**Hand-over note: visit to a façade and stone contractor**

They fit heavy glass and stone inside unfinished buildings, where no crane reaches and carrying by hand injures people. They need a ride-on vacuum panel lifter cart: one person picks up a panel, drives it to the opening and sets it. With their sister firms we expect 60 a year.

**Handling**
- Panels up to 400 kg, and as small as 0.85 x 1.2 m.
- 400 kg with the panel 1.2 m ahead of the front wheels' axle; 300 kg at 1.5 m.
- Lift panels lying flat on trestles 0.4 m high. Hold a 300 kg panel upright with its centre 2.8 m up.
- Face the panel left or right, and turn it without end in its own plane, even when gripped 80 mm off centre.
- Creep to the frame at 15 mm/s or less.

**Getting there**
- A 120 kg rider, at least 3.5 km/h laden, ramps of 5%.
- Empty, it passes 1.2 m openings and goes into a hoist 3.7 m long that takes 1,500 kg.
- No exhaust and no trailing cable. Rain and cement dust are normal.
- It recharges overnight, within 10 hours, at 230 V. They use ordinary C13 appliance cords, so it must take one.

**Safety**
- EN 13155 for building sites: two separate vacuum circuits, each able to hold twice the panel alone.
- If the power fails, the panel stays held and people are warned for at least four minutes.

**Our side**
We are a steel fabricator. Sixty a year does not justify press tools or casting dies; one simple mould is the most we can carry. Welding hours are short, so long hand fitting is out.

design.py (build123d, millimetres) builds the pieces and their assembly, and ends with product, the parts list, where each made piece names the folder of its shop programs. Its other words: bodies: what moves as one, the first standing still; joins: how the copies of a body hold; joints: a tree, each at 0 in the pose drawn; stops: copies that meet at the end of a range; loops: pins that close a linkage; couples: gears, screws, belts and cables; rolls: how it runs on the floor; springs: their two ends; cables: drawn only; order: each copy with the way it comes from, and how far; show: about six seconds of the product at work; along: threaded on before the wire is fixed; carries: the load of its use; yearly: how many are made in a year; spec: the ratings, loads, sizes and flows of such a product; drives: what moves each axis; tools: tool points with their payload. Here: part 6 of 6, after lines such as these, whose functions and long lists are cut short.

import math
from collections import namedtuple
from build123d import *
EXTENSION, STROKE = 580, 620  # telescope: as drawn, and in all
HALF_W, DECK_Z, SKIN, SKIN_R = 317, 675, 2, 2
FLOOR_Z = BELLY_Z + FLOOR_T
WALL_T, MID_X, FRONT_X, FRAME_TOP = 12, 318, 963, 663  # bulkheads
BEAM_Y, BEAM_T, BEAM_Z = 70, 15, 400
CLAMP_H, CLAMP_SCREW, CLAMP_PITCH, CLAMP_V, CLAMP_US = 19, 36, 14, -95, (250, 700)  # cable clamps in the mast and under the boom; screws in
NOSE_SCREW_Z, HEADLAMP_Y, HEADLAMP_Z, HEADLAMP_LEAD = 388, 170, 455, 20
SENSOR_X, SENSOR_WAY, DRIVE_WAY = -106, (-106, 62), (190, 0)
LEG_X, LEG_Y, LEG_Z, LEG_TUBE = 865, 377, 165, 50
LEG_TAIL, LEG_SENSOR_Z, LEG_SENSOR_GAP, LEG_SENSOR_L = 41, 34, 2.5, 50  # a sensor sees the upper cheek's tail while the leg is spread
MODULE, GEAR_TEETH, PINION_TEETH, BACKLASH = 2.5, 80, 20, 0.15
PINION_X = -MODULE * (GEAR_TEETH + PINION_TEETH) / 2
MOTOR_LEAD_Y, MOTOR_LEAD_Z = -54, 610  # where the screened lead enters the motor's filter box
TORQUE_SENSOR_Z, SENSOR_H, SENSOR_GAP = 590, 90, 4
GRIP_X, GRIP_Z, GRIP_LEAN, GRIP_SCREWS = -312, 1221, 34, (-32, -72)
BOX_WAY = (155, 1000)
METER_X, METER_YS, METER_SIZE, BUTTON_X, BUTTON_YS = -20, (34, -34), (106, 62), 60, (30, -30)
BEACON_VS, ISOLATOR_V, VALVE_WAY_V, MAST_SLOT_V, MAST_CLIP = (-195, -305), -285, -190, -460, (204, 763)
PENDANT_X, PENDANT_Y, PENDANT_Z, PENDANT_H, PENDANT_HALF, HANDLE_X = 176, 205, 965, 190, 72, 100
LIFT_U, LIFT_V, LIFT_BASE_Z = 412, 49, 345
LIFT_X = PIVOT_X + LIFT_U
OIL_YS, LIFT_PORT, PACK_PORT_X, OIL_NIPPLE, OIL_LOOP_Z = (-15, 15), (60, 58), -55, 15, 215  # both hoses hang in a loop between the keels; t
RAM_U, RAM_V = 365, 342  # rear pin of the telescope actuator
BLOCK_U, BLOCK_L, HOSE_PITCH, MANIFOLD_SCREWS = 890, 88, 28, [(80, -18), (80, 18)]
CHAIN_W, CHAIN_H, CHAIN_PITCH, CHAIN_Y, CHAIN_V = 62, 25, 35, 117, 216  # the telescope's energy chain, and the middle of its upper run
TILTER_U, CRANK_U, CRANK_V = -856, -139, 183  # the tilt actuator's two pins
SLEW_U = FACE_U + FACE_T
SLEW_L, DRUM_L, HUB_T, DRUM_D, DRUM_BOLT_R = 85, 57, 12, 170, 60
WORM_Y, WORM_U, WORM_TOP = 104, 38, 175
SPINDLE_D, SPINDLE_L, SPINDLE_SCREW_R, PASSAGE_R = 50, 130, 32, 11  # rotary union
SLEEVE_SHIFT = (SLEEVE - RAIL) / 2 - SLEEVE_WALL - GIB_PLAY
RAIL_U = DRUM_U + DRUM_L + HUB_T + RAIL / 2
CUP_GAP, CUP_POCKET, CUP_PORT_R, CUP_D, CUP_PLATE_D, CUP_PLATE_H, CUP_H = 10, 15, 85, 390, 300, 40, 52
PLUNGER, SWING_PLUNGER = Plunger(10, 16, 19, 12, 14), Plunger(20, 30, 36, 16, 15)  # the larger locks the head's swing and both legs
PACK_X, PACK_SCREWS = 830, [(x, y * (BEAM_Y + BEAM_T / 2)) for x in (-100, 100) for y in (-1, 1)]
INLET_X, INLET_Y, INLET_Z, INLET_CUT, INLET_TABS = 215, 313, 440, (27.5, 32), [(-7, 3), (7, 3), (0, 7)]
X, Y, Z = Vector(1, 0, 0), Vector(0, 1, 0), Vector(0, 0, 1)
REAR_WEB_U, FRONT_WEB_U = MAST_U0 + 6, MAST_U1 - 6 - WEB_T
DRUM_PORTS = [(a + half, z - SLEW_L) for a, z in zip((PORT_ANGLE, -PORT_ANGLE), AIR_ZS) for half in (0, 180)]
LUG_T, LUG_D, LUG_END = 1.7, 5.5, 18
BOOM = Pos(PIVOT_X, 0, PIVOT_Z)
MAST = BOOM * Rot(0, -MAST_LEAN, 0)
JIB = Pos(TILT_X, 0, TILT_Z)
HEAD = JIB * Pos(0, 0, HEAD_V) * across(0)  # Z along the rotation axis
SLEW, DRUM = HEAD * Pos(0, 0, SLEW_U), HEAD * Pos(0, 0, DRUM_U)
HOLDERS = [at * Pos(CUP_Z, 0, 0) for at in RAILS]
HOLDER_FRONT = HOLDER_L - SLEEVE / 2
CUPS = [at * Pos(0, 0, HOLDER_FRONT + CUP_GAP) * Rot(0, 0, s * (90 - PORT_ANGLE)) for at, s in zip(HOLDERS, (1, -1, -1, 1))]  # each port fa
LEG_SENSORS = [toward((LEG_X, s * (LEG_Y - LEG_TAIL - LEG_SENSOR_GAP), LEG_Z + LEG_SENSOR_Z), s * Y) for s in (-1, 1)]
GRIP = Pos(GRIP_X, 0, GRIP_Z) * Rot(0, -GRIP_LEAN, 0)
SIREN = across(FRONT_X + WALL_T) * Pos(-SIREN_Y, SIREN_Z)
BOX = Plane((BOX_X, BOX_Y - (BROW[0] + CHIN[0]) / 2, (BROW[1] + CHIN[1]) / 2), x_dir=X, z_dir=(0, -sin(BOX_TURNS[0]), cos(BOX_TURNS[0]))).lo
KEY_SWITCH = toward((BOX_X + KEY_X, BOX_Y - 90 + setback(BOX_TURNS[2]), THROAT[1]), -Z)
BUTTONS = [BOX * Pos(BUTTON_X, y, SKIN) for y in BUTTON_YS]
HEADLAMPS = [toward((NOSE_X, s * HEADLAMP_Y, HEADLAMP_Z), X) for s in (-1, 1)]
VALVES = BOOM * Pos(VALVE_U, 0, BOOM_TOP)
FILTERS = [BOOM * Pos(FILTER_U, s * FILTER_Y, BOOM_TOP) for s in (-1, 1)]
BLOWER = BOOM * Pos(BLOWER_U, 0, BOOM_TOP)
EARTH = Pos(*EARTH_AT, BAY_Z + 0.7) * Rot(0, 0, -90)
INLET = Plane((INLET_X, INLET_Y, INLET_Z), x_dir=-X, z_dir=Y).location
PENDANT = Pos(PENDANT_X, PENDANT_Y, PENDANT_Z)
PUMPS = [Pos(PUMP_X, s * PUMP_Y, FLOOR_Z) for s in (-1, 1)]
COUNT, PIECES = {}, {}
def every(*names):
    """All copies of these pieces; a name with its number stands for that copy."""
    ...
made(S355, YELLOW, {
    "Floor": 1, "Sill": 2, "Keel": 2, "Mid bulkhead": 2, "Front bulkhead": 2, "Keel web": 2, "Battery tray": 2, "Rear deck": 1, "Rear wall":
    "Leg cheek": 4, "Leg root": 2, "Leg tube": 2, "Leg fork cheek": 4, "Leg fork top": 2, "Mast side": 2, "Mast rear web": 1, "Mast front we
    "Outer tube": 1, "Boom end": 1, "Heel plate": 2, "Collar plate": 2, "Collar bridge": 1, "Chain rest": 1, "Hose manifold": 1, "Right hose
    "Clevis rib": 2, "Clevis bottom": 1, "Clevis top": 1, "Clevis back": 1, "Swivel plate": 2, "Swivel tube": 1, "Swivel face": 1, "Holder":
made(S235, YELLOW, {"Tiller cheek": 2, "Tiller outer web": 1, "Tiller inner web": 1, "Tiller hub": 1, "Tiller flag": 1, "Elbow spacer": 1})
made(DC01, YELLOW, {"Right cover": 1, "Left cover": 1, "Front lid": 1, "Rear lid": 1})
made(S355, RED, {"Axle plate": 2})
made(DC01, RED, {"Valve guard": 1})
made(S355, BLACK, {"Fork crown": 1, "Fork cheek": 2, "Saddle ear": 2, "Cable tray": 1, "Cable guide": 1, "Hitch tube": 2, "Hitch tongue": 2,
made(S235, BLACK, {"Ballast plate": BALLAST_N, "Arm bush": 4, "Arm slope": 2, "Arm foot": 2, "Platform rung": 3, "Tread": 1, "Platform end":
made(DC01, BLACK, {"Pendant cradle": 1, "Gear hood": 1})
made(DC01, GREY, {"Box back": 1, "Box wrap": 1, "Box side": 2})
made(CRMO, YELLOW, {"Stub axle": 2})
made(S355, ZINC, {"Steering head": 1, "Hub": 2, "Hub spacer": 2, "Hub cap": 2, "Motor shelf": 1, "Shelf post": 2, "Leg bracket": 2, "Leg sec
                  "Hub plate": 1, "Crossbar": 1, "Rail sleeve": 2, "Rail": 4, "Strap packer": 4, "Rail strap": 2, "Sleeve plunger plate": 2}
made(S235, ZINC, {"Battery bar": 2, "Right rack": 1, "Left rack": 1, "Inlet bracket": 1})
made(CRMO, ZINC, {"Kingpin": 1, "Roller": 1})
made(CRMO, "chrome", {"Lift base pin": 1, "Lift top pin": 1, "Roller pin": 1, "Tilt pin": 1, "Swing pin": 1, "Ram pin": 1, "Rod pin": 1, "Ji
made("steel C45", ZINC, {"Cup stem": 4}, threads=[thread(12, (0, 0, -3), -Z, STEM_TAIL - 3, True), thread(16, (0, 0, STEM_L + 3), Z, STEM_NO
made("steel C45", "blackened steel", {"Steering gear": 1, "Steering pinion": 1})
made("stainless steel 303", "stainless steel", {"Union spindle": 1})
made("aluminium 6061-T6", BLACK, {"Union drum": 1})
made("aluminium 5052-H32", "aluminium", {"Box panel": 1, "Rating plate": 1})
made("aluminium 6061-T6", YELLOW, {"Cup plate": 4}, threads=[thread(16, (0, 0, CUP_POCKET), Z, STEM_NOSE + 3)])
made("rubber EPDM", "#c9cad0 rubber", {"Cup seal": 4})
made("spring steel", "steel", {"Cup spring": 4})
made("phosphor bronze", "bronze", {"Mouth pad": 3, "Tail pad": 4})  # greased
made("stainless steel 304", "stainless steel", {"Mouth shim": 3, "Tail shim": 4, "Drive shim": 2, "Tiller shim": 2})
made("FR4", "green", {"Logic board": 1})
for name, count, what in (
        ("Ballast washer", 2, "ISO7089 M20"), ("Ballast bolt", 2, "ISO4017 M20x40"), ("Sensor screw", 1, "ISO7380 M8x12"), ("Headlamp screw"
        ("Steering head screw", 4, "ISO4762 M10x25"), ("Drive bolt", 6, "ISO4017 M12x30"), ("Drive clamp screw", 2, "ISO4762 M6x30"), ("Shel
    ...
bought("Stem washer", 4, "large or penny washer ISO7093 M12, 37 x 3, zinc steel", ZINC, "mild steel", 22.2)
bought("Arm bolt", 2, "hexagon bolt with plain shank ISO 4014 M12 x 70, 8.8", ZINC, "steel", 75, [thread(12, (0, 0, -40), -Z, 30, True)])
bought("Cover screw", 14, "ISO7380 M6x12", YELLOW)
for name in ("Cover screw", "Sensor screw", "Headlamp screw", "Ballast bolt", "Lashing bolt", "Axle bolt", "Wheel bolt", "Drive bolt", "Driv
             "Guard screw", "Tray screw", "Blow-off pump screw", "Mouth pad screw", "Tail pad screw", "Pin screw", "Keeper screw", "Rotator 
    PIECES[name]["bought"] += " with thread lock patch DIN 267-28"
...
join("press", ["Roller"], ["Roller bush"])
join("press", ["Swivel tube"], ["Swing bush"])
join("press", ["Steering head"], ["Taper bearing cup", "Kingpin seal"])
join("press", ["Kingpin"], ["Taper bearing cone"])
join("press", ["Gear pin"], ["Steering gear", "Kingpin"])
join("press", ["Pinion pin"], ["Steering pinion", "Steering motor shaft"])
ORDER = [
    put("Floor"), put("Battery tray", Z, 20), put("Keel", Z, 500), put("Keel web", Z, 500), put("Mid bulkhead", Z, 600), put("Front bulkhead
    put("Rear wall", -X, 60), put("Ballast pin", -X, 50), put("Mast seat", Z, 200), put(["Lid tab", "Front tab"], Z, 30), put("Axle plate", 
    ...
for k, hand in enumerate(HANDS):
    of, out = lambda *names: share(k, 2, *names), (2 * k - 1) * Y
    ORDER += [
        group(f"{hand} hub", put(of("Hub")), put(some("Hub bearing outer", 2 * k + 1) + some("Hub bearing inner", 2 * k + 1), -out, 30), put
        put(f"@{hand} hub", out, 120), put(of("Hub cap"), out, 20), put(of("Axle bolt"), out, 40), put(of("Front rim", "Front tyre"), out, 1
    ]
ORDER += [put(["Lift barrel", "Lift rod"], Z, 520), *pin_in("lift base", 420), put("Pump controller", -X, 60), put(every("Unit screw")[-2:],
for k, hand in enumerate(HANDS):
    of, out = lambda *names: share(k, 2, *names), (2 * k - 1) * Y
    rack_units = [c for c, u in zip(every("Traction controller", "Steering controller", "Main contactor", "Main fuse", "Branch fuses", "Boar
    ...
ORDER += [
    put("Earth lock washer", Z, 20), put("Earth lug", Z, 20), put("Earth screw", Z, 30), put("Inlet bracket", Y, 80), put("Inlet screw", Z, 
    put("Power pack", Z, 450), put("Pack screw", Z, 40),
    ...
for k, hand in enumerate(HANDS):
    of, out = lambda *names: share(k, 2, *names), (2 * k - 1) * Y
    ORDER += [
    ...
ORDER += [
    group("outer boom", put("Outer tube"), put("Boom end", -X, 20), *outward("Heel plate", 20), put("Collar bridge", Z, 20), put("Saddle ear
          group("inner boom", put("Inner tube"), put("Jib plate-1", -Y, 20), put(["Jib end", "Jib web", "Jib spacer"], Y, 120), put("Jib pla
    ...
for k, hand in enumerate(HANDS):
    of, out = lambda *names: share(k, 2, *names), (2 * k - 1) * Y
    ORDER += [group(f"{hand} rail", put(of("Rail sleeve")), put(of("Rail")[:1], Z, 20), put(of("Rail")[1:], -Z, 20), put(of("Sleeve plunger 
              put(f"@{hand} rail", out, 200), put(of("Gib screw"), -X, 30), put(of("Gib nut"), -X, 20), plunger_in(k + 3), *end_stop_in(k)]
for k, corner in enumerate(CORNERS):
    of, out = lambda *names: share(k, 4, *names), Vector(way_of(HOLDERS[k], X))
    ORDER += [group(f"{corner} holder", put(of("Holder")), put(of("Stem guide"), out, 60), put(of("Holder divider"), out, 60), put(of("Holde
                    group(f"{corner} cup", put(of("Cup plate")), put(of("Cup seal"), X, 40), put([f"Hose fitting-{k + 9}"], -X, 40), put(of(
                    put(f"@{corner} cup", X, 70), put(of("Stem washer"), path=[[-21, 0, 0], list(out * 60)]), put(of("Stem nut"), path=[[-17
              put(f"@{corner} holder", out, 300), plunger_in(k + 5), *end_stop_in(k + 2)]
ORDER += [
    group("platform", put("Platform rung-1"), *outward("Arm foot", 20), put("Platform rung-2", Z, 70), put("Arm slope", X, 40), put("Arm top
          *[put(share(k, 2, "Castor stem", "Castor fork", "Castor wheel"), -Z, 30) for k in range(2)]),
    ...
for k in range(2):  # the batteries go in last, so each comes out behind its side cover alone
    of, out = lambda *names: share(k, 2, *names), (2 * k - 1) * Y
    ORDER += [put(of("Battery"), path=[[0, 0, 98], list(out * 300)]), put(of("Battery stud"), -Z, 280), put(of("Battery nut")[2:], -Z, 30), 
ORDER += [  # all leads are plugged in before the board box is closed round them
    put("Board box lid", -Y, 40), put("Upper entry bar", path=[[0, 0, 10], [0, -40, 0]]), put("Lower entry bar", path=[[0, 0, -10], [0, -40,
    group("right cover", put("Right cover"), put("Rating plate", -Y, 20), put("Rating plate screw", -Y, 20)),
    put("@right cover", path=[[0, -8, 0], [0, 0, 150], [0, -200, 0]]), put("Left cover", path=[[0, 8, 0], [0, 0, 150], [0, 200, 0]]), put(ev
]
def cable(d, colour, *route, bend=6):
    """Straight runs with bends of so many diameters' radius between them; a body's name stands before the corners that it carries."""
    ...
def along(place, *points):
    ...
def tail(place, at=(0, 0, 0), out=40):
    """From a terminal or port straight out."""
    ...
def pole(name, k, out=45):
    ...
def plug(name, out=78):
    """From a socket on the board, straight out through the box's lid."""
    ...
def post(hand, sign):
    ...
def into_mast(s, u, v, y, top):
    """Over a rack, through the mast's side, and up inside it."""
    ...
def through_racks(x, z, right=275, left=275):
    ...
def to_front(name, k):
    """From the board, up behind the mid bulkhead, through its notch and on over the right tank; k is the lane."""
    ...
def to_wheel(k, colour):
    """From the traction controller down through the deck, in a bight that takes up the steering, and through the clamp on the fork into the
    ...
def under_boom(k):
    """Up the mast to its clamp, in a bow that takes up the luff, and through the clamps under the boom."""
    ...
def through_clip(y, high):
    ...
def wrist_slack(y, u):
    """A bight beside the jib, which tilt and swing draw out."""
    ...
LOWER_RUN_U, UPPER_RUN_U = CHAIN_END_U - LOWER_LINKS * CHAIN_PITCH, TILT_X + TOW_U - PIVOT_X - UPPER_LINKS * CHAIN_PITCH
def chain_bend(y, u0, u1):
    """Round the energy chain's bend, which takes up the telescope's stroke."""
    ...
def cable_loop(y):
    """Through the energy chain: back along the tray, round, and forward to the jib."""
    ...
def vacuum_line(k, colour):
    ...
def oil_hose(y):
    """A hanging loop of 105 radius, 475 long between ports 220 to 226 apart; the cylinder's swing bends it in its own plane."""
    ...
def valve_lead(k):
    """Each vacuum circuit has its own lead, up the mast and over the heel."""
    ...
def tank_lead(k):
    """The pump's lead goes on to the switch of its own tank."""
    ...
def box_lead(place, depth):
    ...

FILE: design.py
# Mains, 230 V: fused inlet > charger (14 A at 24 V); the earth pin has its own wire to its own screw in the chassis.
# Power rail, 24 V: two 12 V 105 Ah batteries in series > main fuse 160 A > isolator > main contactor; 25 mm2 singles. The charger feeds it through a 20 A fuse, ahead of the isolator.
#   traction controller 150 A, held to 50 A while the pump runs > hub motor 1200 W, two 25 mm2 singles; a third cable for its brake (1 A) and speed sensor
#   pump controller 110 A > power pack 2 kW > luff cylinder, two hoses; it reads the cylinder's stroke sensor, and the pump's speed sets the boom's
#   fuse 25 A > steering controller > screened lead > filter box > steering motor 250 W and its encoder; it reads the kingpin's torque sensor
#   fuses 30, 30 and 15 A, each with its own 2 x 4 mm2 > reversing drivers: 1 > telescope actuator 500 W, 2 > tilt actuator 500 W, each with its stroke sensor, 3 > rotator 250 W and its encoder
# Logic rail, 24 V, 8 A: its own 20 A fuse at the battery > the isolator's second pole > fuse 15 A > converter > standby supply > logic board, which makes 5 V, 0.1 A, for itself.
#   So vacuum and alarm outlast a stop or a blown main fuse, and the standby battery runs them for five minutes more. Each socket has its own resettable fuse, and the 5 V stay on the board.
#   on and off: the key switches the standby supply on, and the board keeps it on; the board lets go once the key is off and both circuits are vented, so the isolator then opens on a silent machine with a full reserve
#   vacuum: each circuit has its own sockets, fuses and leads. Its tank switch runs its pump (2.5 A) without the microcontroller, and its suction valve is open unless it is driven
#   alarm: siren (0.2 A, 99 dB at the pane) and beacons are on unless the microcontroller holds them off, so they also report its failure
#   other outputs: four vacuum valves (0.2 A each), the blow-off pump (0.4 A, with a release valve), the pack's two valve coils (0.8 A each), headlamps
#   inputs: two vacuum transducers (each in its valve lead), the cylinder's two pressure transducers, two leg sensors, the tiller sensor, suction button and key (in the display cable), both stop channels, the mirror contact
#   CAN bus: tiller head, pendant, both displays, the three controllers, the three drivers
#   stop: two channels, each through one NC contact of the box's, the pendant's and the belly button, each hold a relay on the board. Either relay opens the contactor (0.35 A), the second also takes the enable
#   (in the bus cables) from all six controllers and drivers, and the brake falls in. They stay out until the key is turned to start, which works only through the open contactor's mirror contact.
#   The microcontroller closes the contactor once its resistor has charged the controllers, and reports a stuck contact or channels that differ
# Beyond the fuse box each cable has its own return core, and ends on one terminal or plug for all its cores; a fuse's two studs are drawn as one
CABLES = [
    # power rail
    cable(10, "black", *post(0, -1), (690, -70, 412), (690, 70, 412), *post(1, 1)[::-1]),
    cable(10, "red", *post(0, 1), (335, -175, 401), (300, -225, 410), *pole("fuse", 3, 45)[::-1]),
    cable(10, "red", *pole("fuse", 0, 100), (235, -295, 590), *into_mast(-1, -8, -598, 2, ISOLATOR_V), *along(MAST, (REAR_WEB_U, 8, ISOLATOR_V))),
    cable(10, "red", *pole("contactor", 2, 66), (165, -288, 600), *into_mast(-1, -8, -586, -12, ISOLATOR_V), *along(MAST, (REAR_WEB_U, -8, ISOLATOR_V))),
    cable(10, "red", *pole("contactor", 1, 72), (-60, -300, 462), *pole("traction", 0, 83)[::-1]),
    cable(10, "black", *post(1, -1), (335, 175, 401), (270, 215, 378), (95, 260, 378), *through_racks(45, 512, 262, 262)[::-1], (-30, -262, 478), *pole("traction", 1, 52)[::-1]),
    cable(10, "red", *pole("contactor", 1, 45), (175, -262, 375), (250, -258, 375), (290, -255, 466), (345, -130, 466), (395, -98, 466), (745, -98, 466), *pole("pump", 0, 155)[::-1]),
    cable(10, "black", *post(1, -1), (470, 125, 412), (706, 125, 412), (706, -164, 412), *pole("pump", 1, 140)[::-1]),
    *[cable(10, colour, *pole("pump", k, 70 - x), (PACK_X + x, -292, 380), (PACK_X + x, -292, BEAM_Z + 95), (PACK_X + x, -245, BEAM_Z + 95)) for k, x, colour in ((4, -22, "red"), (5, 22, "black"))],
    cable(10, "red", *pole("contactor", 1, 40), (110, -262, 378), (25, -240, 378), *pole("branch fuses", 2, 45)[::-1]),
    cable(10, "black", *pole("traction", 1, 40), *pole("branch fuses", 1, 52)[::-1]),
    cable(8, "black", *pole("branch fuses", 0, 36), *pole("steering", 2, 36)[::-1]),
    *[cable(10, "black", *pole("branch fuses", 3 + k, 110 - 12 * k), *through_racks(57, 554 - 14 * k, 302 - 12 * k, 262 - 11 * k), *pole(f"driver {k + 1}", 3, 75 - 11 * k)[::-1]) for k in range(3)],
    cable(6, "red", *pole("fuse", 1, 45), (120, -240, 478), (33, -215, 478), *through_racks(33, 526, 205, 262), *pole("charger", 0, 35)[::-1]),
    cable(6, "black", *pole("charger", 1, 48), (60, 275, 364), (270, 232, 364), (335, 190, 390), *post(1, -1)[::-1]),
    cable(6, "black", *along(INLET, *[(*INLET_TABS[0], z) for z in (-32, -46, -78)]), (170, 250, 465), (120, 292, 485), (0, 292, 485), *pole("charger", 2, 65)[::-1]),
    cable(3, "green", *along(INLET, *[(*INLET_TABS[2], z) for z in (-32, -46, -58)]), (250, 255, 470), *along(EARTH, (36, 0, 50), (36, 0, LUG_D / 2), (LUG_END - 2, 0, LUG_D / 2))),
    # drives
    to_wheel(0, "red"), to_wheel(1, "black"), to_wheel(2, "black"),
    cable(8, "black", *pole("steering", 0, 45), (-190, -242, 640), (-190, -90, 640), (PINION_X, -90, MOTOR_LEAD_Z), (PINION_X, MOTOR_LEAD_Y, MOTOR_LEAD_Z)),
    cable(5, "black", *pole("steering", 1, 35), (-205, -232, 470), (-205, -232, 655), (-90, -120, 655), (-50, -100, 560), "steering", (0, -85, TORQUE_SENSOR_Z + 22), (0, -38, TORQUE_SENSOR_Z + 22)),
    cable(10, "black", *pole("driver 1", 2, 50), *under_boom(0), *along(BOOM, (740, -CLAMP_PITCH, 114), (860, -CLAMP_PITCH, 100), (860, 73, 100), (860, 73, 170), (860, 73, 250), (860, 73, 295), (875, 20, 295), (905, -118, 295), (905, -118, RAM_V + 25), (RAM_U + 470, -118, RAM_V + 25))),
    cable(10, "black", *pole("driver 2", 2, 70), *under_boom(1), *along(BOOM, (715, 0, 114), (815, 0, 114), (815, CHAIN_Y + 17, 114)), *cable_loop(CHAIN_Y + 17), *through_clip(CHAIN_Y + 17, HOSE_PITCH / 2), *along(JIB, (-395, 90, -20), (-395, 88, 200)),
          "tilt barrel", *along(JIB, (-395, 0, 295), (TILTER_U + 414, 0, 295))),
    cable(10, "black", *pole("driver 3", 2, 85), (185, 272, 560), *under_boom(2), *along(BOOM, (715, CLAMP_PITCH, 114), (795, CLAMP_PITCH, 114), (795, CHAIN_Y + 3, 114)), *cable_loop(CHAIN_Y + 3), *through_clip(CHAIN_Y + 3, -HOSE_PITCH / 2),
          *wrist_slack(132, 20), *along(JIB, (-20, 200, 0)), "swivel", *along(JIB, (SLEW_U + WORM_U, 200, 170), (SLEW_U + WORM_U, 200, 370), (SLEW_U + WORM_U, WORM_Y + 43, 370))),
    *[cable(18, "black", "boom", *chain_bend(CHAIN_Y + s * (CHAIN_W / 2 - 9), LOWER_RUN_U, UPPER_RUN_U)[:-1], "jib", spot(BOOM, UPPER_RUN_U, CHAIN_Y + s * (CHAIN_W / 2 - 9), CHAIN_V)) for s in (-1, 1)],  # the chain's side bands where it bends
    # logic rail
    cable(6, "red", *pole("fuse", 2, 88), (255, -276, 595), *into_mast(-1, 17, -579, 0, ISOLATOR_V + 11), *along(MAST, (REAR_WEB_U, 0, ISOLATOR_V + 11))),
    cable(6, "red", *pole("branch fuses", 6, 40), (85, -232, 470), (85, -232, 650), *into_mast(-1, 3, -580, 0, -400), *along(MAST, (-35, 0, -400), (-45, 0, ISOLATOR_V - 11), (REAR_WEB_U, 0, ISOLATOR_V - 11))),
    cable(6, "black", *pole("branch fuses", 6, 30), (20, -225, 470), *through_racks(33, 540, 225, 240), *pole("converter", 0, 50)[::-1]),
    cable(6, "black", *pole("converter", 1, 62), *pole("standby", 2, 27)[::-1]),
    cable(6, "black", *pole("standby", 0, 28), (85, 250, 480), *through_racks(45, 540, 250, 250)[::-1], *plug("supply", 92)[::-1]),
    cable(5, "black", *pole("standby", 1, 45), (33, 267, 480), *through_racks(33, 554, 236, 267)[::-1], *plug("standby", 78)[::-1]),
    cable(5, "black", *plug("contactor", 86), *pole("contactor", 0, 22)[::-1]),
    cable(5, "purple", *plug("bus", 90), (20, -248, 630), (-25, -236, 560), *pole("traction", 5, 19)[::-1]),
    cable(5, "purple", *pole("traction", 5, 25), *pole("steering", 3, 45)[::-1]),
    cable(5, "purple", *plug("drivers", 60), *through_racks(45, 566, 218, 215), (120, 215, 600), *pole("driver 1", 1, 28)[::-1]),
    *[cable(5, "purple", *pole(f"driver {k}", 0, 28), *pole(f"driver {k + 1}", 1, 28)[::-1]) for k in (1, 2)],
    cable(5, "black", *to_front("headlamps", 0), (760, -192, 650), (900, -205, 590), (1010, -200, 520), *tail(HEADLAMPS[0], (0, HEADLAMP_LEAD, 0), -90)[::-1]),
    cable(5, "black", *tail(HEADLAMPS[0], (0, HEADLAMP_LEAD, 0), -60), *tail(HEADLAMPS[1], (0, HEADLAMP_LEAD, 0), -60)[::-1]),
    cable(5, "black", *to_front("transducer", 1), (765, -200, 640), (765, -110, 600), (665, -12, 465), "lift barrel", (620, -12, 465), (LIFT_X + 78, -12, 465)),
    cable(5, "black", *pole("pump", 3, 140), (750, -205, 470), (665, 12, 480), "lift barrel", (620, 12, 465), (LIFT_X + 78, 12, 465)),
    cable(5, "purple", *to_front("luff", 2), (775, -222, 640), (757, -188, 400), *pole("pump", 2, 120)[::-1]),
    cable(6, "black", *to_front("pack", 3), (PACK_X - 35, -216, 654), (PACK_X - 35, -70, 600), (PACK_X - 35, -18, 600)),
    *[cable(6, "black", *to_front(f"{hand} pump", 5 - k), (705, -232 + 8 * k, 662), *[(705, 232, 662)] * k, (760, (2 * k - 1) * 285, 570), (760, (2 * k - 1) * 285, FLOOR_Z + 50),
            *along(PUMPS[k], (80, (2 * k - 1) * 90, 50), (80, (2 * k - 1) * 36, 50))) for k, hand in enumerate(HANDS)],
    tank_lead(0), tank_lead(1),
    cable(5, "black", *to_front("siren", -1), (760, -184, 650), (900, -190, 590), (FRONT_X + WALL_T + 18, -190, 520), *along(SIREN, (0, 110, 18), (0, 48, 18))),
    cable(5, "black", *to_front("legs", 6), (725, -258, 640), (725, -258, LEG_Z + LEG_SENSOR_Z), *tail(LEG_SENSORS[0], (0, 0, -LEG_SENSOR_L), -25)[::-1]),
    cable(5, "black", *tail(LEG_SENSORS[0], (0, 0, -LEG_SENSOR_L), -30), *through_racks(LEG_X, 285, 253, 253), *tail(LEG_SENSORS[1], (0, 0, -LEG_SENSOR_L), -30)[::-1]),
    cable(8, "black", *plug("tiller", 70), (100, -225, 660), (90, -90, 655), (80, 0, 620), (80, 0, 745), "steering", (40, 0, 822), (-222, 0, 825), (-266, 0, 1090), spot(GRIP, z=GRIP_SCREWS[1] - 16)),
    cable(5, "black", *plug("sensor", 62), (122, -215, 655), (112, -80, 645), (105, 20, 645), (40, 62, 645), (*SENSOR_WAY, 642), (*SENSOR_WAY, 740), (SENSOR_X, 9, 740)),
    cable(8, "black", *plug("display"), *into_mast(-1, 24, -600, -22, -228), (BOX_WAY[0], -105, BOX_WAY[1]), *tail(BUTTONS[1], (0, 0, -45), -45)[::-1]),

    box_lead(BUTTONS[0], 45), box_lead(KEY_SWITCH, 30), *[box_lead(BOX * Pos(METER_X, y, SKIN), 40) for y in METER_YS],
    cable(8, "black", *plug("pendant"), *into_mast(-1, 15, -588, -8, -228), (BOX_WAY[0], 110, BOX_WAY[1]), (215, 110, BOX_WAY[1])),
    cable(22, "black", (215, 110, BOX_WAY[1]), (300, 110, BOX_WAY[1]), (340, 130, 715), "pendant", *along(PENDANT, (50, 0, -250), (50, 0, -PENDANT_H / 2 - 16))),  # coiled lead that draws out to 3 m, drawn as its coil's outside
    cable(5, "black", *plug("beacons"), *into_mast(-1, 28, -590, -32, BEACON_VS[1]), *along(MAST, (FRONT_WEB_U - 4, 0, BEACON_VS[1]))),
    cable(5, "black", *along(MAST, *[(FRONT_WEB_U - u, 0, BEACON_VS[k]) for u, k in ((4, 1), (30, 1), (30, 0), (4, 0))])),
    valve_lead(0), valve_lead(1),
    *[cable(4, "black", "boom", *along(VALVES, (150, s * 17, 76), (150, s * 17, 100)), *along(FILTERS[s > 0], (-55, 0, 100), (-48, 0, 130), (-22, 0, 130))) for s in (-1, 1)],
    # to release, the suction valves shut and the blow-off pump fills the cups through the release valves
    cable(4, "black", "boom", *along(VALVES, (172, 17, 76), (172, 17, 104), (200, 0, 104)), *tail(BLOWER, (0, 0, 85), 19)[::-1]),
    cable(6, "blue", "boom", spot(BLOWER, -32, 0, 8), spot(VALVES, 122, 0, 8)),
    # hydraulic hoses, and the two vacuum circuits: pump > check valve > tank > valves > filter > manifold > rotary union > two cups
    *map(oil_hose, OIL_YS),
    *vacuum_line(0, "#c8642c"), *vacuum_line(1, "#3a3a3c"),
]

product = {
    "name": "Ride-on vacuum glazing robot, 400 kg",
    "yearly": 60,
    "pieces": PIECES,
    "bodies": BODIES,
    "joins": JOINS,
    "joints": JOINTS,
    "stops": STOPS,
    "loops": [{"between": ["lift rod", "boom"], "at": spot(BOOM, LIFT_U, 0, LIFT_V), "axis": list(Y)}, {"between": ["tilt rod", "clevis"], "at": spot(JIB, CRANK_U, 0, CRANK_V), "axis": list(Y)}],
    "couples": [{"follows": "steering motor", "drive": "steer", "ratio": -GEAR_TEETH / PINION_TEETH, "between": ["Steering pinion-1", "Steering gear-1"]}],
    "springs": [{"copy": f"Cup spring-{k + 1}", "from": [f"{c} holder", spot(HOLDERS[k], z=HOLDER_FRONT)], "to": [f"{c} cup", spot(CUPS[k], z=CUP_POCKET)]} for k, c in enumerate(CORNERS)],
    "rolls": {"along": [1, 0, 0], "wheels": [["travel", "Drive wheel-1"], ["right wheel", "Front tyre-1"], ["left wheel", "Front tyre-2"]], "driven_by": "travel"},
    "drives": [
        {"joint": "travel", "by": ["Drive motor-1", "Drive wheel-1"], "rated": 130, "peak": 330, "speed": 460, "brake": True},  # 1200 W at 1700 rpm through 22:1; 4.2 km/h, and 15% empty
        {"joint": "steer", "by": ["Steering motor-1", "Steering motor shaft-1"], "rated": 200, "peak": 350, "speed": 37},  # 55 N m through 4:1; the rider swings the tiller by hand, and the motor only adds to the torque that the sensor reads above the gear
        {"joint": "luff", "by": ["Lift barrel-1", "Lift rod-1"], "rated": 16500, "peak": 18000, "speed": 4, "brake": True},  # 63 bore at 128 and 140 bar, on 412 mm; fully raised the lever is 315 mm, and the load's shrinks more. The pump creeps down to a twentieth: 10 mm/s at the glass
        {"joint": "telescope", "by": ["Telescope barrel-1", "Telescope rod-1"], "rated": 10000, "peak": 15000, "speed": 25, "brake": True},  # 50/30 at 80 bar; the first step of its key creeps at a third of the speed, 8 mm/s
        {"joint": "tilt", "by": ["Tilt barrel-1", "Tilt rod-1"], "rated": 2850, "peak": 3200, "speed": 4, "brake": True},  # 55/30 pulling at 160 and 180 bar, on its least lever of 107 mm; 183 mm as drawn
        {"joint": "rotate", "by": ["Rotator housing-1", "Rotator ring-1"], "rated": 400, "peak": 600, "speed": 9, "brake": True},
    ],
    # Overload guard: the two pressures and the three stroke sensors give the moment about the luff pin. At 14 kN m the board sounds the siren and cuts every move that would lengthen the load's lever:
    # extending, lowering a raised boom, raising a lowered one, and tilting the pane outward. Moves that shorten it stay free, so retracting is always the way out. The rear wheel then keeps 260 kg or more.
    # Unless both leg sensors see their legs spread, the luff stops at 5 degrees up, and a boom that stands higher may only retract and come down: 400 kg swung aside then bear a cross slope of 5 degrees.
    # The controller holds the tilt above -80 degrees unless the rails stand upright within 10 degrees, and below that it keeps them so: the frame's plunger knobs then never meet the jib.
    # Load chart: 400 kg up to 280 mm of extension, 300 kg fully out; only the greater load is listed
    "tools": [{"on": "Crossbar-1", "at": spot(HEAD, z=RAIL_U - SLEEVE_SHIFT + HOLDER_FRONT + CUP_GAP + CUP_H), "payload_kg": 400}],
    "carries": [{"on": ["Tread-1"], "newtons": 1200}, {"on": every("Cup plate"), "newtons": 3920}],
    "cables": CABLES,
    "order": ORDER,
    "show": [
        {"move": {"telescope": -EXTENSION, "luff": -12, "steer": 35}, "seconds": 1.2},
        {"move": {"steer": 0, "tilt": -70, "luff": -22, "telescope": 0}, "seconds": 1.5},
        {"move": {"tilt": -25, "luff": 25, "telescope": -300, "travel": 240}, "seconds": 1.6},
        {"move": {"rotate": 90, "telescope": 40}, "seconds": 1.2},
        {"move": {"swivel lock": SWING_PLUNGER.travel}, "seconds": 0.2},
        {"move": {"swing": 45}, "seconds": 0.8},
    ],
    "spec": {"grams": 1300000, "volts": 24, "size": [3885, None, 2318],
             "flows": [{"of": "air", "bar": 0.8, "in": spot(DRUM * Rot(0, 0, a), DRUM_D / 2 - 12, 0, z), "out": spot(SLEW, 0, s * PASSAGE_R, 20), "bore": 4} for s, (a, z) in zip((1, -1), DRUM_PORTS[::2])]},  # the rotary union's two passages, 0.8 bar under the air's pressure
}
